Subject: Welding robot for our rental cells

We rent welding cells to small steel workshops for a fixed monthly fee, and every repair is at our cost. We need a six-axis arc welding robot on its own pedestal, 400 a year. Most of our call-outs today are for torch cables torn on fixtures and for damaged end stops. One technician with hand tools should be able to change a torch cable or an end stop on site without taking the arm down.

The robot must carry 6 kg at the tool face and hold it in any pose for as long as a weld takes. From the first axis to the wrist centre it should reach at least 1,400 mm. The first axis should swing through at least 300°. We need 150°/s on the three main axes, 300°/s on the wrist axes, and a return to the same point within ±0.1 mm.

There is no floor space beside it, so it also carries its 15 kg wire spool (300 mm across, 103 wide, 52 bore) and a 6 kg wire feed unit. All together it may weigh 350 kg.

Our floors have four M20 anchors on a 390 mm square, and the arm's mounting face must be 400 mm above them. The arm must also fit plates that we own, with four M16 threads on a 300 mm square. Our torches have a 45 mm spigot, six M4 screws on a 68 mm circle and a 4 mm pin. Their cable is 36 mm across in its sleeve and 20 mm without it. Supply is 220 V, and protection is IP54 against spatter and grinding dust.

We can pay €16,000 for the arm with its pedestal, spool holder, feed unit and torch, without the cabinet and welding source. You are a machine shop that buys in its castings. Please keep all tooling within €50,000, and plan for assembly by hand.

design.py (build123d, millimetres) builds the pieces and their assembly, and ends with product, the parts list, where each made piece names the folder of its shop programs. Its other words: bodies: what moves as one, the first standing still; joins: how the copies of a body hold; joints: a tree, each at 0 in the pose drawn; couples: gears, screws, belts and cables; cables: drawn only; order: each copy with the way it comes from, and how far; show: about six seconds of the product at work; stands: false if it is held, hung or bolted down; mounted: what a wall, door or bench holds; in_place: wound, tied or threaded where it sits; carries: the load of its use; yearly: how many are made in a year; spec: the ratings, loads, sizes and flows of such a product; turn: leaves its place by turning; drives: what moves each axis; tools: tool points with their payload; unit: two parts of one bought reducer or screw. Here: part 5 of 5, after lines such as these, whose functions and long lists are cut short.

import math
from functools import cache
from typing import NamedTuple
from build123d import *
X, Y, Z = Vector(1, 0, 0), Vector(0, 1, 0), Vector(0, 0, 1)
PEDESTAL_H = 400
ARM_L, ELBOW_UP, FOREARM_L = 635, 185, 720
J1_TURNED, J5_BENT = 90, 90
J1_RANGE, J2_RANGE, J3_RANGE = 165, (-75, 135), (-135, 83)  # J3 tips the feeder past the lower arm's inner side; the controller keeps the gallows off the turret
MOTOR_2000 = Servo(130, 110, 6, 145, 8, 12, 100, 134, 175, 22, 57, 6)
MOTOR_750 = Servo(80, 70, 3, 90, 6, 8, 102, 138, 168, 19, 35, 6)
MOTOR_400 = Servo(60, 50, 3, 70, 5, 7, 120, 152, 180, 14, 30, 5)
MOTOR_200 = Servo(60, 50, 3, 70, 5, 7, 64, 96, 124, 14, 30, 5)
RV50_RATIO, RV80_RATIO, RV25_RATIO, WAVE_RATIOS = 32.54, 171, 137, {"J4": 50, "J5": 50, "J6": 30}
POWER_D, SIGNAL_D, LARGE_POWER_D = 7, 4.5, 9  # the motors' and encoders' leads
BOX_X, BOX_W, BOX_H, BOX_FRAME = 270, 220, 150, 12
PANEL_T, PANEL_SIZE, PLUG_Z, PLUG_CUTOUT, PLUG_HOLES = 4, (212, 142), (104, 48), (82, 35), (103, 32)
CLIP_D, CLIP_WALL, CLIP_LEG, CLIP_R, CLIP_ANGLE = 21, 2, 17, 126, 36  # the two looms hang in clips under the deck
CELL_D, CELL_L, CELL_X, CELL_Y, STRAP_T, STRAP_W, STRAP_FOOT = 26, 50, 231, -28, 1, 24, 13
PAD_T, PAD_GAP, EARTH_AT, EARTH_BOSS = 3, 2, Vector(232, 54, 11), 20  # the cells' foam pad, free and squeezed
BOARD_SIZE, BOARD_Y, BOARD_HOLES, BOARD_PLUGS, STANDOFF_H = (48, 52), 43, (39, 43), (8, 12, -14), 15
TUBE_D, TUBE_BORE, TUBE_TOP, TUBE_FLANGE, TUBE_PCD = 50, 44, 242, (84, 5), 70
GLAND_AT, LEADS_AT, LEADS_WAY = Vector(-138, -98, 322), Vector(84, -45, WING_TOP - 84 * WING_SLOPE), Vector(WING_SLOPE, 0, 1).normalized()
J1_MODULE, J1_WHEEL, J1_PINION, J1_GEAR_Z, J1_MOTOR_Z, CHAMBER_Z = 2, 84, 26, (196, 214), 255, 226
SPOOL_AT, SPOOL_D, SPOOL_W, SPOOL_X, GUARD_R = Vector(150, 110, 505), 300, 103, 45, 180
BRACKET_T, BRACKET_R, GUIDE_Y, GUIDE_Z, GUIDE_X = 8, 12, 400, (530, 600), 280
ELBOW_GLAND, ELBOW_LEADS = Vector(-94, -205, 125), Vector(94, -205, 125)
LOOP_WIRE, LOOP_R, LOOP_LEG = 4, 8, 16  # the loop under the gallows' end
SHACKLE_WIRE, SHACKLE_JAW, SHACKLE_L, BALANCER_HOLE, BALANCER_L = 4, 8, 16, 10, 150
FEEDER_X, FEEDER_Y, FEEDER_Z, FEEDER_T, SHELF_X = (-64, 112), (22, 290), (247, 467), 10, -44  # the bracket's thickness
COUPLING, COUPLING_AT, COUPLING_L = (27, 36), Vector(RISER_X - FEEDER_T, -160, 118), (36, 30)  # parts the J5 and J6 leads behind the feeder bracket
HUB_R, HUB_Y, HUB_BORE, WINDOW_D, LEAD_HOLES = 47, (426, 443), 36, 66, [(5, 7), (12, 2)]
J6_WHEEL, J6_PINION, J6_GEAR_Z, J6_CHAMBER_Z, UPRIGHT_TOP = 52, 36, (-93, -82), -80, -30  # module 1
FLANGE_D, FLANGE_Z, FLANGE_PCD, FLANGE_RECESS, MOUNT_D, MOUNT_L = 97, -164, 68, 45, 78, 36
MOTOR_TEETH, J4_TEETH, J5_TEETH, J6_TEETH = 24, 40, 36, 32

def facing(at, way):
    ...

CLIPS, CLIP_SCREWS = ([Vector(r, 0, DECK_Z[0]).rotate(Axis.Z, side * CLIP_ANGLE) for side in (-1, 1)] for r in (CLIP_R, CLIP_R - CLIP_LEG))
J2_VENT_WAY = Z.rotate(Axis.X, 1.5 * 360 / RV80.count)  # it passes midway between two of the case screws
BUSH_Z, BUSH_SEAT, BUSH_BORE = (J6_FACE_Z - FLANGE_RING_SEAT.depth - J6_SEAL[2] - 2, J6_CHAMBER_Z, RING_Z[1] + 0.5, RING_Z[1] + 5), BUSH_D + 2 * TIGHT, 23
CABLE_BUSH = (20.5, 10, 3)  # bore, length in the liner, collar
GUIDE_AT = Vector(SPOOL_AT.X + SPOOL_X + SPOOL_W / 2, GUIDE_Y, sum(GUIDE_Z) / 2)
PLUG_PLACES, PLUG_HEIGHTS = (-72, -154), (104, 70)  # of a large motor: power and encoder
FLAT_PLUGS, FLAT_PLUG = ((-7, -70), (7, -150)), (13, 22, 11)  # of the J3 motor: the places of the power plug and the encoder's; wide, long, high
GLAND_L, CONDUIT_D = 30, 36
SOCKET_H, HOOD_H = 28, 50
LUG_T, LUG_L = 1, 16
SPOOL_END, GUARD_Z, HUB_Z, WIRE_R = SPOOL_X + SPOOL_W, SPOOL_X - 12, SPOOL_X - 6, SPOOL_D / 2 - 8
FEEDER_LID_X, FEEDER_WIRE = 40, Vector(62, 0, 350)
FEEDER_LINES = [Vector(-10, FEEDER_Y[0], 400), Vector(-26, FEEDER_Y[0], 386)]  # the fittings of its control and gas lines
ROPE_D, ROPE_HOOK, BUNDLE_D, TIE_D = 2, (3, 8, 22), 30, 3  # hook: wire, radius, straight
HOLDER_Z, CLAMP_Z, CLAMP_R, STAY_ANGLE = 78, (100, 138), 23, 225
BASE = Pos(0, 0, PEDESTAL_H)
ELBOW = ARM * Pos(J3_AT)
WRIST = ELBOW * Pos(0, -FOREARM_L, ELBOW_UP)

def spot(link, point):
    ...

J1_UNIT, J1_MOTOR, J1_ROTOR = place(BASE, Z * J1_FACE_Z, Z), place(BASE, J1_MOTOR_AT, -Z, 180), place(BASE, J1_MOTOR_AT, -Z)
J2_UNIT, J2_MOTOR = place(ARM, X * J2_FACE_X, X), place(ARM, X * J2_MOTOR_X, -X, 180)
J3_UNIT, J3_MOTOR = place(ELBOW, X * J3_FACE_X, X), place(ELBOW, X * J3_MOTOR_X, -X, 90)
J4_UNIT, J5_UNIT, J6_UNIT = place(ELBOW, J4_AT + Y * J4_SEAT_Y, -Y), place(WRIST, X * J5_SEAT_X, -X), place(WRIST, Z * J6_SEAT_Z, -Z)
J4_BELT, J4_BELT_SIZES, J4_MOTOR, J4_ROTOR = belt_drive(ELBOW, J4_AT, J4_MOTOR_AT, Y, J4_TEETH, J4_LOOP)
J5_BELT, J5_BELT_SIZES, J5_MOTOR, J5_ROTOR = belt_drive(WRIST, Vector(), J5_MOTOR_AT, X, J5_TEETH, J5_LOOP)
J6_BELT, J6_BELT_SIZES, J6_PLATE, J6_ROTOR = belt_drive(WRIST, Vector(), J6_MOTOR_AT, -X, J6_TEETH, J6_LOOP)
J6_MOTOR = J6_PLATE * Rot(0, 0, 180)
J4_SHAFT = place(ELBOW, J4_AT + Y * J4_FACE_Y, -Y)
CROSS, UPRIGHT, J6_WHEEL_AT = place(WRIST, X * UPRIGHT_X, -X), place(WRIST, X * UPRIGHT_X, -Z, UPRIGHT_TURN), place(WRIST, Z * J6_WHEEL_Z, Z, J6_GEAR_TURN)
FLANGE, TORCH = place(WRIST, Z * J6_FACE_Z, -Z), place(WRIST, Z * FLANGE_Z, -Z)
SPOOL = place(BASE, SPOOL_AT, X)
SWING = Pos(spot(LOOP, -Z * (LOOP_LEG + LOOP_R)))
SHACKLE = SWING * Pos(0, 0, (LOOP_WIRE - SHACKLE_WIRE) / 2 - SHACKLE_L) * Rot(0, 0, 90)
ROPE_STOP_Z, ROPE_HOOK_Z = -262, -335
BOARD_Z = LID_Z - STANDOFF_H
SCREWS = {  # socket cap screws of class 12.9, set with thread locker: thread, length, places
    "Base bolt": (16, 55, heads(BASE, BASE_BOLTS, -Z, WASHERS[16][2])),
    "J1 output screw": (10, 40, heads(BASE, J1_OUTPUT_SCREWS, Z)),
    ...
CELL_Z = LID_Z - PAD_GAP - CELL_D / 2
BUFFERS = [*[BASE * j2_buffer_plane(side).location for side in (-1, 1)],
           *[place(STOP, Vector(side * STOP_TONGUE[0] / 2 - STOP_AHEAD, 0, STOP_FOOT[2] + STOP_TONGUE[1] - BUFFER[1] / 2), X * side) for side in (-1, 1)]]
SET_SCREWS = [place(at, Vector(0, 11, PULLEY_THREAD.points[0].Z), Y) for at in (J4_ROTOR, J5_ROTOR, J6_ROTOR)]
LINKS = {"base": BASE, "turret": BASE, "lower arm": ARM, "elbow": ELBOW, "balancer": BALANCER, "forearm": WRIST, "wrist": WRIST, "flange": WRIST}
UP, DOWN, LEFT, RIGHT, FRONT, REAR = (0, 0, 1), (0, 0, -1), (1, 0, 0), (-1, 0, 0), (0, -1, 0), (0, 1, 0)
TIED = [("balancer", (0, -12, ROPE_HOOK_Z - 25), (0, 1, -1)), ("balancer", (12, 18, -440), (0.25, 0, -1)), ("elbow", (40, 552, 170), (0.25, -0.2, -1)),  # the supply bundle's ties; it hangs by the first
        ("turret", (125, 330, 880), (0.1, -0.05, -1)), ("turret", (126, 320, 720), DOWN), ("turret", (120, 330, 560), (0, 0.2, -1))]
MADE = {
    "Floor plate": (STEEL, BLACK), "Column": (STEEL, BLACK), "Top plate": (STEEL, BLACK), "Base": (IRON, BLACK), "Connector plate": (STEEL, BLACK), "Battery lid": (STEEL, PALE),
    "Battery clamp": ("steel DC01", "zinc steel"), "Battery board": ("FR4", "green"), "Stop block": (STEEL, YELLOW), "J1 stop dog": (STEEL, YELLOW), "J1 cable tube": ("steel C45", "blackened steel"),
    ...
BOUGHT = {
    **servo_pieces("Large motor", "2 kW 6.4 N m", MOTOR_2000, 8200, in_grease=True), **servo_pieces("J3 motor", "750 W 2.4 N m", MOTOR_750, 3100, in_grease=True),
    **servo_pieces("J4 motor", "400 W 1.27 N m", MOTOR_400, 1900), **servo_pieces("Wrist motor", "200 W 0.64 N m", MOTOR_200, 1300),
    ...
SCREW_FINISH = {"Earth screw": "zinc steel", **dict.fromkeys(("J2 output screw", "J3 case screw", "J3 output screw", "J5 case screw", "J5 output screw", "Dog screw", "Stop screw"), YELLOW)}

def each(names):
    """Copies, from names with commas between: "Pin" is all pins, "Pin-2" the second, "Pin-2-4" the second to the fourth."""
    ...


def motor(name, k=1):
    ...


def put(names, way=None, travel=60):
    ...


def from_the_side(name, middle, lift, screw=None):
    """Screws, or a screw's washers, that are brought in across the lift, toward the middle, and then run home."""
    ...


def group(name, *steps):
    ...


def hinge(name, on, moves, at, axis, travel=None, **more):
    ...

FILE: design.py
def belt_motor(joint, name, copy, k, way):
    """A motor on its sliding plate, with its pulley."""
    return group(f"{joint} motor", put(f"{motor(name, copy)}, {name} motor rotor-{copy}"), put(f"Motor plate-{k}", way), put(f"Motor flange screw-{4 * k - 3}-{4 * k}", -way, 200),
                 put(f"Motor pulley-{k}", way), put(f"Set screw-{k}", SET_SCREWS[k - 1].z_axis.direction, 20))


def cable(d, finish, *points):
    return {"d": d, "finish": finish, "through": [[body, spot(LINKS[body], at), Vector(*way).normalized()] for body, at, way in points]}


def tie(body, at, way):
    """A cable tie round the supply bundle."""
    plane = Plane(at, z_dir=way)
    spokes = (plane.x_dir, plane.y_dir, -plane.x_dir, -plane.y_dir, plane.x_dir)
    return cable(TIE_D, "white plastic", *[(body, plane.origin + v * (BUNDLE_D + TIE_D) / 2, plane.z_dir.cross(v)) for v in spokes])


# The harness runs as two looms of round leads; each lead keeps its place in its loom
LOOM_X, LOOP_Z, PLUG_X = 10.7, (20, 44), BOX_X + PANEL_T - 10


def service_loop(side, z):
    """From the connector box through a clip, once round the base's hollow, and up the J1 tube."""
    clip = CLIPS[side > 0] - Z * (CLIP_WALL + CLIP_D / 2)
    along = Z.cross(clip).normalized() * side
    return [("base", (184, side * 14, 62), (-1, side * 0.2, -0.1)), ("base", clip - along * 8, along), ("base", clip + along * 8, along), ("base", (-20, side * CLIP_R, z), RIGHT), ("base", (-CLIP_R, 0, z), (0, -side, 0)),
            ("base", (-44, -side * 100, z), LEFT), ("base", (side * LOOM_X, -side * 48, z), (0, side, 0)), ("base", (side * LOOM_X, 0, z + 48), UP), ("turret", (side * LOOM_X, 0, TUBE_TOP), UP)]


ARM_WAY = [("turret", (-140, -104, 385), (0, -0.2, 1)), ("lower arm", (-139, 10, 60), (0, -0.15, 1)), ("lower arm", (-136, 0, 200), UP), ("lower arm", (-123, 0, 505), UP),
           ("lower arm", (-146, 30, 620), (-0.2, 0.1, 1)), ("elbow", (-180, -74, 88), (-0.3, -1, 0.5))]
UPPER_LOOM = [*service_loop(-1, LOOP_Z[0]), ("turret", (-52, 0, 282), RIGHT), ("turret", (-96, -8, 278), (-1, -0.4, -0.15)), ("turret", (-140, -60, 270), FRONT), ("turret", GLAND_AT - Z * 14, UP), ("turret", GLAND_AT + Z * 14, UP),
              *ARM_WAY, ("elbow", ELBOW_GLAND - X * 14, LEFT), ("elbow", ELBOW_LEADS - X * 6, LEFT)]
TURRET_LOOM = [*service_loop(1, LOOP_Z[1]), ("turret", (48, -24, 306), (0.75, -0.5, 1)), ("turret", LEADS_AT - LEADS_WAY * 20, LEADS_WAY), ("turret", LEADS_AT + LEADS_WAY * 10, LEADS_WAY)]
COUPLING_ENDS = [("elbow", COUPLING_AT + Vector(-COUPLING[0] / 2, y, 0), REAR) for y in (0, sum(COUPLING_L))]
BESIDE_COUPLING = [("elbow", (114, -186, 114), (-0.3, 1, -0.4)), ("elbow", (88, -150, 104), (-0.1, 1, -0.1)), ("elbow", (80, -96, 98), (-0.2, 1, -0.25)), ("elbow", (60, -52, 50), DOWN)]
TO_WRIST = [COUPLING_ENDS[1], ("elbow", (114, -46, 104), REAR), ("elbow", (104, 30, 140), (-0.3, 0.2, 1)), ("elbow", (56, 20, ELBOW_UP), (-1, -0.15, 0)), ("elbow", (0, -20, ELBOW_UP), FRONT), ("elbow", (0, -130, ELBOW_UP), FRONT)]


def loom(way, radius, angle):
    """One lead's way: beside the loom's middle, without twist."""
    points, last = [], Vector(way[0][2]).normalized()
    beside = facing(Vector(), X if abs(last.X) > 0.9 else last).x_dir.rotate(Axis(Vector(), last), angle) * radius
    for body, at, heading in way:
        heading = Vector(heading).normalized()
        beside -= (last + heading) * (beside.dot(heading) / (1 + last.dot(heading)))
        points.append((body, Vector(at) + beside, heading))
        last = heading
    return points


def arm_lead(k, kind):
    """From the connector to the elbow; kind 0 is a motor's lead, 1 its encoder's."""
    return [("base", (PLUG_X, 8 * k - 12, PLUG_Z[kind]), RIGHT), *loom(UPPER_LOOM, (5, 8.1)[kind], 90 * k + 45 * kind)]


def turret_lead(k, kind):
    return [("base", (PLUG_X, 48 * k - 24, PLUG_Z[kind]), RIGHT), *loom(TURRET_LOOM, (5.5, 7.5)[kind], 180 * k + 90 * kind)]


def outlet(body, at, m, kind):
    """The end of a lead in the plug of a small motor."""
    at = LINKS[body].inverse() * at * Pos(8 * kind - 4, m.frame / 2, -m.brake - 10)
    return body, at.position, -at.y_axis.direction


def arm_tails(kind):
    """J3 and J4 end at their motors, J5 and J6 at the coupling."""
    across, along = FLAT_PLUGS[kind]
    plug = spot(ELBOW.inverse() * J3_MOTOR, (across, (MOTOR_750.frame + FLAT_PLUG[2]) / 2, along + FLAT_PLUG[1] / 2))
    return [[*loom(BESIDE_COUPLING, 4, 180 * kind), *[("elbow", (96, plug.Y, -12), LEFT)] * kind, ("elbow", plug, LEFT)],
            [("elbow", (118, -212, 130), (1, -0.4, 0.25)), outlet("elbow", J4_MOTOR, MOTOR_400, kind)], *[loom(COUPLING_ENDS[:1], 4.5, 180 * k - 90 * (kind + 1)) for k in range(2)]]


def wrist_lead(k, kind):
    """From the coupling through the J4 tube and the lead seal to the J5 or the J6 motor."""
    x, z = LEAD_HOLES[kind]
    sealed = [("forearm", ((2 * k - 1) * x, y, z), FRONT) for y in (HUB_Y[1], HUB_Y[0] - 4)]
    tail = ([("forearm", (-18 - 5 * kind, 384 + 3 * kind, 28 - 5 * kind), (-1, -1, 0.6)), outlet("forearm", J5_MOTOR, MOTOR_200, kind)] if k == 0 else
            [("forearm", (x + 2, 376, 24), (0.1, -1, 0.2)), ("forearm", (30 + 6 * kind, 304, 31), (0.3, -1, 0)), outlet("forearm", J6_MOTOR, MOTOR_200, kind)])
    return [*loom(TO_WRIST, 4.5, 180 * k + 90 * kind), *sealed, *tail]


def turret_tails(kind):
    plug = Pos(-42, MOTOR_2000.frame / 2 + PLUG_HEIGHTS[kind], PLUG_PLACES[kind])
    j1, j2 = ((BASE.inverse() * at * plug).position for at in (J1_MOTOR, J2_MOTOR))
    return [[("turret", (104, 30, 452 + 12 * kind), (0, 1, -0.1)), ("turret", j1 + Vector(62, -50, 14), (0.1, 1, -0.4)), ("turret", j1, RIGHT)],
            [("turret", (96 + 30 * kind, -36, 540), (0.1 * kind, 0, 1)), ("turret", j2, FRONT)]]


WIRE_LEAVES = math.degrees(math.atan2(GUIDE_AT.Z - SPOOL_AT.Z, GUIDE_Y - SPOOL_AT.Y) + math.acos(WIRE_R / math.hypot(GUIDE_AT.Z - SPOOL_AT.Z, GUIDE_Y - SPOOL_AT.Y)))  # where the wire leaves a full coil
ARM_KG, PEDESTAL_KG, WELDING_KG = 170, 75, 36

product = {
    "name": "Six-axis arc welding robot, 6 kg, on its pedestal",
    "yearly": 400,
    "pieces": {**{name: {"folder": name.lower().replace(" ", "_"), "material": material, "finish": finish} for name, (material, finish) in MADE.items()}, **BOUGHT,
               **{name: {"bought": f"ISO4762 M{d}x{length}", "finish": SCREW_FINISH.get(name, "blackened steel")} for name, (d, length, _) in SCREWS.items()}},
    "bodies": {
        "base": each("Base"),
        "turret": each(f"Turret, J1 reducer case, J1 oil seal, J1 O ring, J1 bearing outer ring, Tube seal, J1 case screw, J1 stop dog, Dog screw, Buffer-1-2, {motor('Large')}, {motor('Large', 2)}, J1 motor screw, J2 motor screw, Turret cover, Turret cover screw, "
                       "Motor O ring-1-2, Conduit gland-1, Grommet-1, Grease nipple-1-2, Port plug-1, Port plug-4, Spool bracket, Spool bracket screw, Wire guide, Spool spindle, Spindle screw, Spool guard, "
                       "J2 reducer case, J2 oil seal, J2 O ring, J2 case screw"),
        "spool": each("Spool hub, Spool nut, Spool, Welding wire"),
        "lower arm": each("Lower arm, J2 reducer output, J3 reducer output, J2 output screw, J3 output screw, J2 output washer, J3 output washer, Output O ring, Drain plug, Stop block, Buffer-3-4, Stop screw"),
        "elbow": each(f"Elbow housing, J3 reducer case, J3 oil seal, J3 O ring, J3 case screw, {motor('J3')}, J3 motor screw, J3 motor O ring, Grease nipple-3, Conduit gland-2, Grommet-2, {motor('J4')}, Motor plate-1, Motor flange screw-1-4, "
                      "Motor plate screw-1-3, J4 belt, J4 carrier, J4 carrier screw, J4 reducer housing, J4 case screw, J4 bearing outer ring, J4 oil seal, Rear plate, Rear plate screw, J4 liner, Liner screw, "
                      "Lead socket, Lead plug, Coupling screw, Feeder bracket, Feeder bracket screw, Feeder case, Feeder lid, Feeder window, Feeder drive, Feeder front latch, Feeder rear latch, Feeder screw, Gallows foot, Gallows post, Gallows arm, Gallows loop, Gallows screw"),
        "shackle": each("Shackle, Shackle pin, Shackle nut"),
        "balancer": each("Spring balancer, Rope stop, Rope hook"),
        "forearm": each(f"Forearm, J4 reducer output, J4 shaft, J4 shaft screw, J4 bearing inner ring, J4 liner seal, Forearm dowel, Forearm ring, Forearm screw, Lead seal, Window cap, Left cover, Right cover, Left cover screw, Right cover screw, {motor('Wrist')}, {motor('Wrist', 2)}, "
                        "Motor plate-2-3, Motor flange screw-5-12, Motor plate screw-4-9, J5 belt, J6 belt, J5 carrier, J5 carrier screw, J5 reducer housing, J5 case screw, Mitre cartridge, Cartridge screw, J5 bearing inner ring, "
                        "Cross bearing outer ring"),
        "wrist": each("Wrist housing, J5 reducer output, J5 output screw, J5 bearing outer ring, Wrist cap, Pinion bearing outer ring, Bearing spacer, Spacer screw, J6 ring, J6 reducer housing, J6 case screw, J6 ring screw, J6 liner, "
                      "Liner circlip, Cable bush, Cap circlip, Lobe screw, Wrist O ring, J6 reducer O ring, Grease nipple-4, Port plug-2-3"),
        "flange": each("Tool flange, J6 reducer output, J6 oil seal, Flange O ring, Flange screw, Torch dowel, Collision mount, Torch holder, Torch coupling, Torch body, Torch nut, Torch neck, Torch nozzle, Torch screw"),
        "J1 rotor": each("Large motor rotor-1, J1 pinion, Pinion washer, Pinion screw"),
        "J1 input": each("J1 reducer input, Centre gear, Centre gear screw, J1 bearing inner ring"),
        "J2 rotor": each("Large motor rotor-2, J2 reducer input, Input gear screw-1"),
        "J3 rotor": each("J3 motor rotor, J3 reducer input, Input gear screw-2"),
        "J4 rotor": each("J4 motor rotor, Motor pulley-1, Set screw-1"),
        "J4 input": each("J4 reducer input, J4 pulley, J4 pulley screw"),
        "J5 rotor": each("Wrist motor rotor-1, Motor pulley-2, Set screw-2"),
        "J5 input": each("J5 reducer input, J5 pulley, J5 pulley screw"),
        "J6 rotor": each("Wrist motor rotor-2, Motor pulley-3, Set screw-3"),
        "J6 cross shaft": each("J6 cross shaft, Cross bearing inner ring, Cross sleeve, Mitre gear-1, Mitre shim-1, Mitre key-1, Mitre washer-1, Mitre screw-1"),
        "J6 pinion shaft": each("J6 pinion shaft, Pinion bearing inner ring, Pinion sleeve, Mitre gear-2, Mitre shim-2, Mitre sleeve, Mitre key-2, Mitre washer-2, Mitre screw-2"),
        "J6 input": each("J6 reducer input, J6 gear, J6 gear screw")},
    "joins": [*[[*each(pair), "weld"] for pair in ("Floor plate, Column", "Column, Top plate", "Gallows foot, Gallows post", "Gallows post, Gallows arm", "Gallows arm, Gallows loop")],  # MAG fillets
              *[[*each(pair), "glue"] for pair in ("Cell pad, Battery lid", "Dog buffer-1, Base", "Dog buffer-2, Base", "Buffer-1, Turret", "Buffer-2, Turret", "Buffer-3, Stop block", "Buffer-4, Stop block")],
              *[[*each(pair), "press"] for pair in (
                  "Base dowel, Top plate", "Diamond pin, Top plate", "Forearm dowel, J4 shaft",
                  "J1 bearing inner ring, Centre gear", "Tube seal, Turret", "Grommet-1, Turret", "Grommet-2, Elbow housing", "J4 oil seal, Elbow housing", "J4 bearing inner ring, J4 shaft", "J4 liner seal, J4 shaft", "Lead seal, Forearm",
                  "Window cap, Forearm", "J5 bearing outer ring, Wrist housing", "Wrist cap, Wrist housing", "J6 liner, Wrist housing", "Cable bush-1, J6 liner", "Cable bush-2, J6 liner", "J6 oil seal, Tool flange", "Torch dowel, Collision mount")],
              *[[ring, holder + "-1", "press"] for rings, holder in (("Cross bearing outer ring", "Mitre cartridge"), ("Cross bearing inner ring", "J6 cross shaft"), ("Pinion bearing inner ring", "J6 pinion shaft")) for ring in each(rings)],
              [*each("Liner circlip, J6 liner"), "snap"], [*each("Cap circlip, Wrist housing"), "snap"]],
    "joints": [
        hinge("J1", "base", "turret", J1_UNIT, Z, [-J1_RANGE - J1_TURNED, J1_RANGE - J1_TURNED]),
        hinge("J2", "turret", "lower arm", J2_UNIT, X, J2_RANGE),
        hinge("J3", "lower arm", "elbow", J3_UNIT, X, J3_RANGE),
        hinge("J4", "elbow", "forearm", J4_UNIT, -Y, [-180, 180]),
        hinge("J5", "forearm", "wrist", WRIST, X, [-130 - J5_BENT, 130 - J5_BENT]),
        hinge("J6", "wrist", "flange", J6_UNIT, -Z, [-360, 360]),
        hinge("spool", "turret", "spool", SPOOL, X, holds_by=each("Spool spindle, Spool hub")),  # the feeder draws the wire against the drag brake
        hinge("shackle", "elbow", "shackle", SWING, X, slack=True), hinge("balancer", "shackle", "balancer", SHACKLE, Y, slack=True),
        *[hinge(name, on, name, at, axis) for name, on, at, axis in (
            ("J1 input", "turret", J1_UNIT, Z), ("J1 rotor", "turret", J1_ROTOR, Z), ("J2 rotor", "turret", J2_MOTOR, X), ("J3 rotor", "elbow", J3_MOTOR, X), ("J4 input", "elbow", J4_UNIT, -Y), ("J4 rotor", "elbow", J4_ROTOR, -Y),
            ("J5 input", "forearm", J5_UNIT, X), ("J5 rotor", "forearm", J5_ROTOR, X), ("J6 input", "wrist", J6_UNIT, -Z), ("J6 pinion shaft", "wrist", UPRIGHT, -Z), ("J6 cross shaft", "wrist", CROSS, -X), ("J6 rotor", "forearm", J6_ROTOR, -X))]],

    "couples": [
        {"follows": "J1 input", "drive": "J1", "ratio": -RV50_RATIO, "between": each("J1 reducer input, J1 reducer output"), "unit": True},
        {"follows": "J1 rotor", "drive": "J1 input", "ratio": -J1_WHEEL / J1_PINION, "between": each("J1 pinion, Centre gear")},
        {"follows": "J2 rotor", "drive": "J2", "ratio": RV80_RATIO, "between": each("J2 reducer input, J2 reducer output"), "unit": True},
        {"follows": "J3 rotor", "drive": "J3", "ratio": -RV25_RATIO, "between": each("J3 reducer input, J3 reducer output"), "unit": True},
        *[{"follows": f"{j} input", "drive": j, "ratio": -ratio, "between": each(f"{j} reducer input, {j} reducer output"), "unit": True} for j, ratio in WAVE_RATIOS.items()],
        {"follows": "J4 rotor", "drive": "J4 input", "ratio": J4_TEETH / MOTOR_TEETH, "between": each("Motor pulley-1, J4 pulley"), "belt": "J4 belt-1"},
        {"follows": "J5 rotor", "drive": "J5 input", "ratio": J5_TEETH / MOTOR_TEETH, "between": each("Motor pulley-2, J5 pulley"), "belt": "J5 belt-1"},
        {"follows": "J6 pinion shaft", "drive": "J6 input", "ratio": -J6_WHEEL / J6_PINION, "between": each("J6 pinion shaft, J6 gear")},
        {"follows": "J6 cross shaft", "drive": "J6 pinion shaft", "ratio": -1, "between": each("Mitre gear-1-2")},
        {"follows": "J6 rotor", "drive": "J6 cross shaft", "ratio": J6_TEETH / MOTOR_TEETH, "between": each("Motor pulley-3, J6 cross shaft"), "belt": "J6 belt-1"}],
    "drives": [  # the lesser of the reducer's rating and the motor's torque through the gearing; at full speed the motors run at 3100 to 5800 rpm
        {"joint": "J1", "by": each("Large motor stator-1, Large motor rotor-1"), "rated": 490, "peak": 1225, "speed": 175, "brake": True},
        {"joint": "J2", "by": each("Large motor stator-2, Large motor rotor-2"), "rated": 784, "peak": 1960, "speed": 175, "brake": True},
        {"joint": "J3", "by": each("J3 motor stator, J3 motor rotor"), "rated": 245, "peak": 612, "speed": 185, "brake": True},
        {"joint": "J4", "by": each("J4 motor stator, J4 motor rotor"), "rated": 70, "peak": 210, "speed": 330, "brake": True},
        {"joint": "J5", "by": each("Wrist motor stator-1, Wrist motor rotor-1"), "rated": 25, "peak": 56, "speed": 360, "brake": True},
        {"joint": "J6", "by": each("Wrist motor stator-2, Wrist motor rotor-2"), "rated": 24, "peak": 50, "speed": 600, "brake": True, "with": "J5"}],
    "tools": [{"on": "Tool flange-1", "at": TORCH.position, "payload_kg": 6}],
    # Supply: the cabinet (left out) has six servo drives on 220 V, a 24 V 5 A rail, and a two-channel stop relay that cuts the drives and drops the brakes.
    # Upper connector, power harness: U V W and PE from each axis's drive (J1, J2: 9 A, 27 A peak, 1.5 mm2, two poles a phase; J3: 4.5 A, 13 A peak, 0.75 mm2; J4: 2.8 A; J5, J6: 1.6 A, 0.5 mm2),
    #   and six brake pairs from the 24 V rail's relays (0.8 A on J1 and J2, 0.4 A on the others). A 4 mm2 lead earths the base on a bare, milled boss; each motor's PE core earths its link.
    # Lower connector, signal harness: 5 V 0.15 A and an RS-485 pair from each drive to its encoder.
    # Backup rail: two 3.6 V cells, through the battery board's diodes and fuse, to the six encoders (0.1 mA each) in the signal harness.
    # Blue bundle, from the welding source (left out): 350 A lead, gas hose, 24 V 5 A for the feeder's motor and gas valve, and the collision switch's pair to a 24 V stop input.
    #   Current, gas and that pair go on through the feeder and the torch conduit; the passages inside these bought units are left out
    # The J5 and J6 leads part at the coupling behind the feeder bracket, so that a new J4 belt goes over their plug. It is set with J4 and J5 held in their zero gauges.
    # The leads are torsion cable for 360 degrees a metre, with thin-walled ETFE cores. Their crimp contacts are threaded through the arm bare, from the motors, and then clicked into their inserts.
    # They are laid untwisted in the middle of each range. J1 twists the metre between the base's clips and the turret's gland or grommet; J4 the 0.6 m between the coupling and the lead seal.
    # They pass glands and grommets in split rubber inserts, which are left out
    "cables": [
        *[cable(POWER_D, "black rubber", *arm_lead(k, 0), *tail) for k, tail in enumerate(arm_tails(0))],  # J3 to J6: motor and brake
        *[cable(SIGNAL_D, "black rubber", *arm_lead(k, 1), *tail) for k, tail in enumerate(arm_tails(1))],  # J3 to J6: encoder and backup cells
        *[cable(d, "black rubber", *wrist_lead(k, kind)) for kind, d in enumerate((POWER_D, SIGNAL_D)) for k in range(2)],  # J5 and J6, beyond the coupling
        *[cable(d, "black rubber", *turret_lead(k, kind), *tail) for kind, d in enumerate((LARGE_POWER_D, SIGNAL_D)) for k, tail in enumerate(turret_tails(kind))],  # J1 and J2
        *[cable(1.5, finish, ("base", (CELL_X + end * (CELL_L + 1.5) / 2, CELL_Y + side * CELL_D / 2, CELL_Z - 1), DOWN), ("base", (CELL_X + end * 14, 4, 115 + side), REAR),
                ("base", (CELL_X + side * BOARD_PLUGS[0] - end * 1.25, BOARD_Y - BOARD_PLUGS[1], BOARD_Z - 8), UP)) for side in (-1, 1) for end, finish in ((1, "red rubber"), (-1, "black rubber"))],  # the cells' leads, to the board
        cable(3, "black rubber", ("base", (CELL_X, BOARD_Y - BOARD_PLUGS[2], BOARD_Z - 8), DOWN), ("base", (CELL_X + 6, BOARD_Y, 70), DOWN), ("base", (PLUG_X, 32, PLUG_Z[1]), LEFT)),  # board to the signal connector
        cable(4, "#9acd32 rubber", ("base", (PLUG_X, 36, PLUG_Z[0]), RIGHT), ("base", (194, EARTH_AT.Y + 6, 56), DOWN), ("base", EARTH_AT + Vector(-LUG_L, 0, 2.8), LEFT)),  # protective earth, to the base
        cable(CONDUIT_D, "black rubber", ("turret", GLAND_AT + Z * 14, UP), *ARM_WAY, ("elbow", ELBOW_GLAND - X * 14, LEFT)),  # harness conduit
        *[cable(d, "black rubber", ("base", (BOX_X + PANEL_T + SOCKET_H + 30, -68, z), FRONT), ("base", (310 + reach, -200 - reach, z - 110), DOWN), ("base", (310 + reach, -200 - reach, d / 2 - PEDESTAL_H + 120), DOWN),
                ("base", (430 + reach, -200 - reach, d / 2 - PEDESTAL_H), LEFT)) for d, z, reach in zip((20, 14), PLUG_Z, (30, 0))],  # to the cabinet
        cable(CONDUIT_D, "black rubber", ("elbow", FEEDER_WIRE + Y * (FEEDER_Y[0] - 36), FRONT), ("elbow", (162, -190, 335), (0.65, -1, -0.14)), ("elbow", (145, -400, 311), (-0.55, -1, -0.1)), ("elbow", (57, -612, 322), (-0.36, -1, -0.1)),
              ("wrist", (0, 0, 10), DOWN), ("wrist", (0, 0, BUSH_Z[3] + CABLE_BUSH[2]), DOWN)),  # torch conduit: current, gas and wire. It lies low over the forearm; its slack for J4 and J5 bows out to the left
        cable(20, "black rubber", ("wrist", (0, 0, BUSH_Z[3] + CABLE_BUSH[2]), DOWN), ("flange", (0, 0, FLANGE_Z - CLAMP_Z[0]), DOWN)),  # its core, through the hollow wrist
        *[cable(6, "black rubber", *[("flange", Vector(0, -r, FLANGE_Z - z).rotate(Axis.Z, k * spread - 15), Vector(0, -out, -1).rotate(Axis.Z, k * spread - 15))
                                     for r, z, spread, out in ((21, MOUNT_L + 24, 40, 0.3), (31, 125, 35, 0), (26, 185, 14, -0.1), (18, 230, 18, -0.5))]) for k in (-1, 0, 1)],  # the torch's switch leads and gas hose
        cable(10, "grey rubber", ("flange", (16, -7, FLANGE_Z - 148), (1, -0.4, -1.2)), ("flange", (34, -15, FLANGE_Z - 192), DOWN), ("flange", (16, -7, FLANGE_Z - 236), (-1, 0.4, -1.2))),  # its blow-out hose
        cable(BUNDLE_D, "#27458f fabric", ("elbow", (10, FEEDER_Y[1], 285), REAR), *TIED, ("base", (340, 330, 130), (0.3, 0, -1)), ("base", (520, 330, 15 - PEDESTAL_H), LEFT)),  # supply bundle
        cable(10, "white plastic", ("turret", GUIDE_AT + Y * (BRACKET_T + 30), REAR), ("turret", (270, 600, 360), DOWN), ("turret", (190, 490, 180), (-0.6, -1, 0)), ("turret", (112, 380, 360), UP), ("turret", (118, 356, 880), (-0.05, 0.05, 1)),
              ("elbow", (80, 566, 180), (-0.1, 0.15, 1)), ("elbow", (70, 480, FEEDER_WIRE.Z), FRONT), ("elbow", FEEDER_WIRE + Y * (FEEDER_Y[1] + 16), FRONT)),  # wire conduit: its loop pays out as the arm leans forward
        cable(1.2, "copper", ("turret", Vector(GUIDE_AT.X, SPOOL_AT.Y, SPOOL_AT.Z) + (Y * WIRE_R).rotate(Axis.X, WIRE_LEAVES), (-Z).rotate(Axis.X, WIRE_LEAVES)), ("turret", GUIDE_AT - Y * 4, (0, 1, -0.15))),  # welding wire
        cable(ROPE_D, "steel", ("balancer", -Z * BALANCER_L, DOWN), ("balancer", Z * (ROPE_HOOK_Z + 44), DOWN)),  # balancer rope
        *[tie(*point) for point in TIED],
        cable(TIE_D, "white plastic", ("balancer", Vector(TIED[0][1]) - X * 17, UP), ("balancer", Z * (ROPE_HOOK_Z + 1.5), LEFT), ("balancer", Vector(TIED[0][1]) + X * 17, DOWN)),  # the first tie's sling, through the hook
        *[cable(6, "black rubber", ("elbow", FEEDER_LINES[k] - Y * 10, FRONT), ("elbow", (-76 - k * 14, -30, 330), (-0.4, 0, -1)), ("elbow", (-106 - k * 8, -6, 226), (0.1, 0.3, -1)), ("elbow", (-44 - k * 6, 60, 206 - k * 8), (0.4, 1, 0)),
                ("elbow", (-36, 180, 196 - k * 10), REAR), ("elbow", (4, 380, 280 - k * 8), (0.2, 1, 0.4))) for k in range(2)],  # the feeder's control and gas lines, inside the lower arm's way
    ],
    "order": [
        put("Floor plate"), put("Column", Z), put("Top plate", Z), put("Base dowel, Diamond pin", Z),
        group("J3 stop", put("Stop block"), put("Buffer-3", -Y), put("Buffer-4", Y)),
        group("base", put("Base"), put("Base drain plug", -X), put("Earth lug", Z, 170), put("Earth washer", Z, 170), put("Earth screw", Z, 170), put("Base O ring", Z, 90), put("Dog buffer-1", -Y, 20), put("Dog buffer-2", Y, 20)),
        group("J1 reducer", put("J1 reducer case, J1 reducer output, J1 reducer input, J1 oil seal, J1 O ring"), put("Centre gear", Z), put("Centre gear screw", Z), put("J1 bearing inner ring, J1 bearing outer ring", Z)),
        group("foot", put("Turret"), *[put(f"Buffer-{k + 1}", BUFFERS[k].z_axis.direction, 20) for k in range(2)], put("J1 stop dog", -Z, 30), put("Dog screw", -Z, 40), put("Tube seal", -Z, 80), put("@J1 reducer", -Z, 80), put("J1 case screw", -Z), put("@base", -Z, 100), put("J1 output screw", -Z, 130),
              put("Tube O ring", -Z, 100), put("J1 cable tube", -Z, 260), put("Tube screw", -Z, 100), put("Loom clip", -Z, 100), put("Clip screw", -Z, 100)),
        put("@foot", Z), *from_the_side("Base washer", BASE, Z * 40, "Base bolt"), *from_the_side("Base bolt", BASE, Z * 60),
        group("panel", put("Connector plate"), put("Connector socket, Connector hood", X), put("Socket screw", X, 120)),
        put("@panel", X), put("Panel screw", X, 100),
        group("cells", put("Battery lid"), put("Cell pad", -Z), put("Backup cell-1", -Z), put("Backup cell-2", -Z), put("Battery clamp", -Z), put("Clamp screw", Z), put("Clamp nut", -Z), put("Standoff", -Z), put("Standoff screw", Z),
              put("Battery board", -Z), put("Board screw", -Z)),
        put("@cells", Z, 45), put("Lid screw", Z, 16),
        group("J1 motor", put(f"{motor('Large')}, Large motor rotor-1"), put("J1 pinion", -Z), put("Pinion washer", -Z), put("Pinion screw", -Z)),
        put("Motor O ring-1", Z), put("@J1 motor", Z, 100), put("J1 motor screw", Z, 200), put("Grease nipple-1, Port plug-1, Conduit gland-1", Z, 20), put("Grommet-1", LEADS_WAY, 20), put("Turret cover", -X), put("Turret cover screw", -X),
        put("J2 reducer case, J2 reducer output, J2 reducer input, J2 oil seal, J2 O ring", -X, 100), put("J2 case screw", -X), put("Motor O ring-2", X), put(f"{motor('Large', 2)}, Large motor rotor-2", X, 80), put("J2 motor screw", X, 200),
        put("Input gear screw-1", -X), put("Grease nipple-2", X, 20), put("Port plug-4", J2_VENT_WAY, 20),
        group("lower arm", put("Lower arm"), put("Drain plug", -X), put("Output O ring", X), put("@J3 stop", X), put("Stop screw", X)),
        put("@lower arm", -X, 30), put("J2 output washer", -X), put("J2 output screw", -X),
        # The J4 bearing centres the shaft in the barrel before the carrier's screws are tightened.
        group("J4 shaft", put("J4 shaft"), put("J4 liner seal", Y), put("Forearm dowel", -Y), put("J4 bearing inner ring, J4 bearing outer ring", -Y)),
        group("J4 cartridge", put("J4 carrier"), put("J4 reducer housing, J4 reducer output, J4 reducer input", -Y), put("J4 case screw", -Y), put("@J4 shaft", -Y), *from_the_side("J4 shaft screw", J4_SHAFT, -Y * 20),
              put("J4 pulley", Y), put("J4 pulley screw", Y)),
        belt_motor("J4", "J4", 1, 1, Y),
        group("elbow", put("Elbow housing"), put("J3 reducer case, J3 reducer output, J3 reducer input, J3 oil seal, J3 O ring", -X, 100), put("J3 case screw", -X), put("J3 motor O ring", X), put(f"{motor('J3')}, J3 motor rotor", X), put("J3 motor screw", X, 200),
              put("Input gear screw-2", -X), put("Grease nipple-3", X, 20), put("Conduit gland-2", -X), put("Grommet-2", X, 20), put("@J4 cartridge", Y, 280), put("J4 carrier screw", Y),
              put("J4 oil seal", -Y), put("@J4 motor", Y, 240), put("Motor plate screw-1-3", Y), {"put": each("J4 belt"), "in_place": "wound"},
              # A stepped mandrel in the J4 shaft's bore centres the liner in its seal, and with it the rear plate, before their screws are tightened.
              put("Rear plate", Y), put("J4 liner", Y, 130), put("Liner screw", Y), put("Rear plate screw", Y)),
        put("@elbow", X), put("J3 output washer", -X), put("J3 output screw", -X),
        put("Forearm", -Y), put("Forearm ring", -Y, 250), put("Forearm screw", -Y, 250), put("Lead seal", -Y, 250), put("Window cap", -Y),
        group("pinion shaft", put("J6 pinion shaft"), put("Pinion bearing inner ring-2, Pinion bearing outer ring-2", Z, 90), put("Pinion sleeve", Z, 90), put("Bearing spacer", Z, 90), put("Pinion bearing inner ring-1, Pinion bearing outer ring-1", Z)),
        group("J6 reducer", put("J6 reducer housing, J6 reducer output, J6 reducer input"), put("J6 reducer O ring", Z), put("J6 ring", Z), put("J6 ring screw", -Z), put("J6 gear", Z), put("J6 gear screw", Z)),
        group("tool flange", put("Tool flange"), put("J6 oil seal", Z), put("Flange O ring", Z)),
        group("wrist", put("Wrist housing"), put("J6 liner", -Z, 100), put("Liner circlip", Z), put("Cable bush-1", Z), put("@pinion shaft", -Z, 110), put("Spacer screw, Port plug-2", -X), put("Grease nipple-4", -Y), put("Wrist O ring", -Z),
              put("@J6 reducer", -Z, 100), put("J6 case screw, Lobe screw", -Z), put("@tool flange", -Z), put("Flange screw", -Z), put("Cable bush-2", -Z)),
        group("J5 cartridge", put("J5 carrier"), put("J5 reducer housing, J5 reducer output, J5 reducer input", -X), put("J5 case screw", -X), put("J5 pulley", X), put("J5 pulley screw", X)),
        group("mitre cartridge", put("Mitre cartridge"), put("Cross bearing inner ring-1, Cross bearing outer ring-1", X), put("Cross sleeve", -X), put("Cross bearing inner ring-2, Cross bearing outer ring-2", -X), put("J6 cross shaft", -X),
              put("Mitre shim-1", X), {"put": each("Mitre key-1"), "path": [CROSS.x_axis.direction * 4, X * 40]}, put("Mitre gear-1", X), put("Mitre washer-1", X), put("Mitre screw-1", X)),
        put("@wrist", -Y, 150), put("@J5 cartridge", X, 80), put("J5 carrier screw", X), put("J5 output screw", -X, 160),
        *[{"put": each(name), "path": [first, -X * 80]} for name, first in (
            ("Mitre sleeve", Z * 23), ("Mitre shim-2", Z * 17), ("Mitre key-2", UPRIGHT.x_axis.direction * 4), ("Mitre gear-2", Z * 16), ("Mitre washer-2", Z * 6), ("Mitre screw-2", Z * 16))],
        put("Port plug-3", Z, 20), *[{"put": each(name), "path": [X * 16, -Y * 100]} for name in ("Wrist cap", "Cap circlip")],
        put("J5 bearing inner ring, J5 bearing outer ring", -X), put("@mitre cartridge", -X), put("Cartridge screw", -X),
        belt_motor("J5", "Wrist", 1, 2, X), belt_motor("J6", "Wrist", 2, 3, -X),
        put("@J5 motor", X, 170), put("Motor plate screw-4-6", X), put("@J6 motor", -X, 170), put("Motor plate screw-7-9", -X), {"put": each("J5 belt, J6 belt"), "in_place": "wound"},
        put("Left cover", X), put("Left cover screw", X), put("Right cover", -X), put("Right cover screw", -X),
        group("torch", put("Collision mount, Torch holder, Torch coupling, Torch body, Torch nut, Torch neck, Torch nozzle"), put("Torch dowel", Z)),
        put("@torch", -Z), *from_the_side("Torch screw", TORCH, -Z * 60),
        group("feeder bracket", put("Feeder bracket"), put("Lead socket, Lead plug", -X), put("Coupling screw", -X)),
        put("@feeder bracket", X, 200), put("Feeder bracket screw", Z), put("Feeder case, Feeder lid, Feeder window, Feeder drive, Feeder front latch, Feeder rear latch", Z), put("Feeder screw", -Z),
        group("gallows", put("Gallows foot"), put("Gallows post", Z), put("Gallows arm", Z), put("Gallows loop", -Z)),
        put("@gallows", Z), put("Gallows screw", Z),
        {"put": each("Shackle"), "path": [Z * 3, -Y * 50], "turn": {"at": SWING.position - Z * (SHACKLE_JAW - LOOP_WIRE) / 2, "axis": X, "angle": 90}}, put("Spring balancer, Rope stop, Rope hook", -Z), put("Shackle pin", -Y, 30), put("Shackle nut", Y, 30),
        group("spool holder", put("Spool bracket"), put("Spool spindle, Spool hub, Spool guard", X), put("Spindle screw", -X), put("Wire guide", Y)),
        put("@spool holder", X), put("Spool bracket screw", X, 26), put("Spool, Welding wire", X, 150), put("Spool nut", X)],
    "show": [{"move": {"J1": -60, "J2": 20, "J3": -5, "J5": -30, "shackle": -4}, "seconds": 1.4},
             {"move": {"J1": -75, "J2": 42, "J3": 2, "J4": 25, "J5": -52, "J6": -40, "shackle": -12}, "seconds": 1.1},
             {"move": {"J1": -105, "J2": 42, "J3": 2, "J4": -25, "J5": -52, "J6": 40, "spool": -120}, "seconds": 2, "steady": True},
             {"move": {"J1": -170, "J2": -20, "J3": 10, "J4": -70, "J5": -110, "J6": 190, "shackle": 4}, "seconds": 1.5},
             {"move": {"J1": 0, "J2": 0, "J3": 0, "J4": 0, "J5": 0, "J6": 0, "shackle": 0}, "seconds": 1.8}],
    "carries": [{"on": ["Spool spindle-1"], "newtons": 200}, {"on": ["Feeder bracket-1"], "newtons": 150}],
    "stands": False, "mounted": ["Floor plate-1"],  # on four M20 floor anchors
    # Covers, lid and plates are bedded in liquid gasket for IP54; its film is left out
    "spec": {"grams": 1000 * (ARM_KG + PEDESTAL_KG + WELDING_KG), "volts": 220, "ip": 54}}
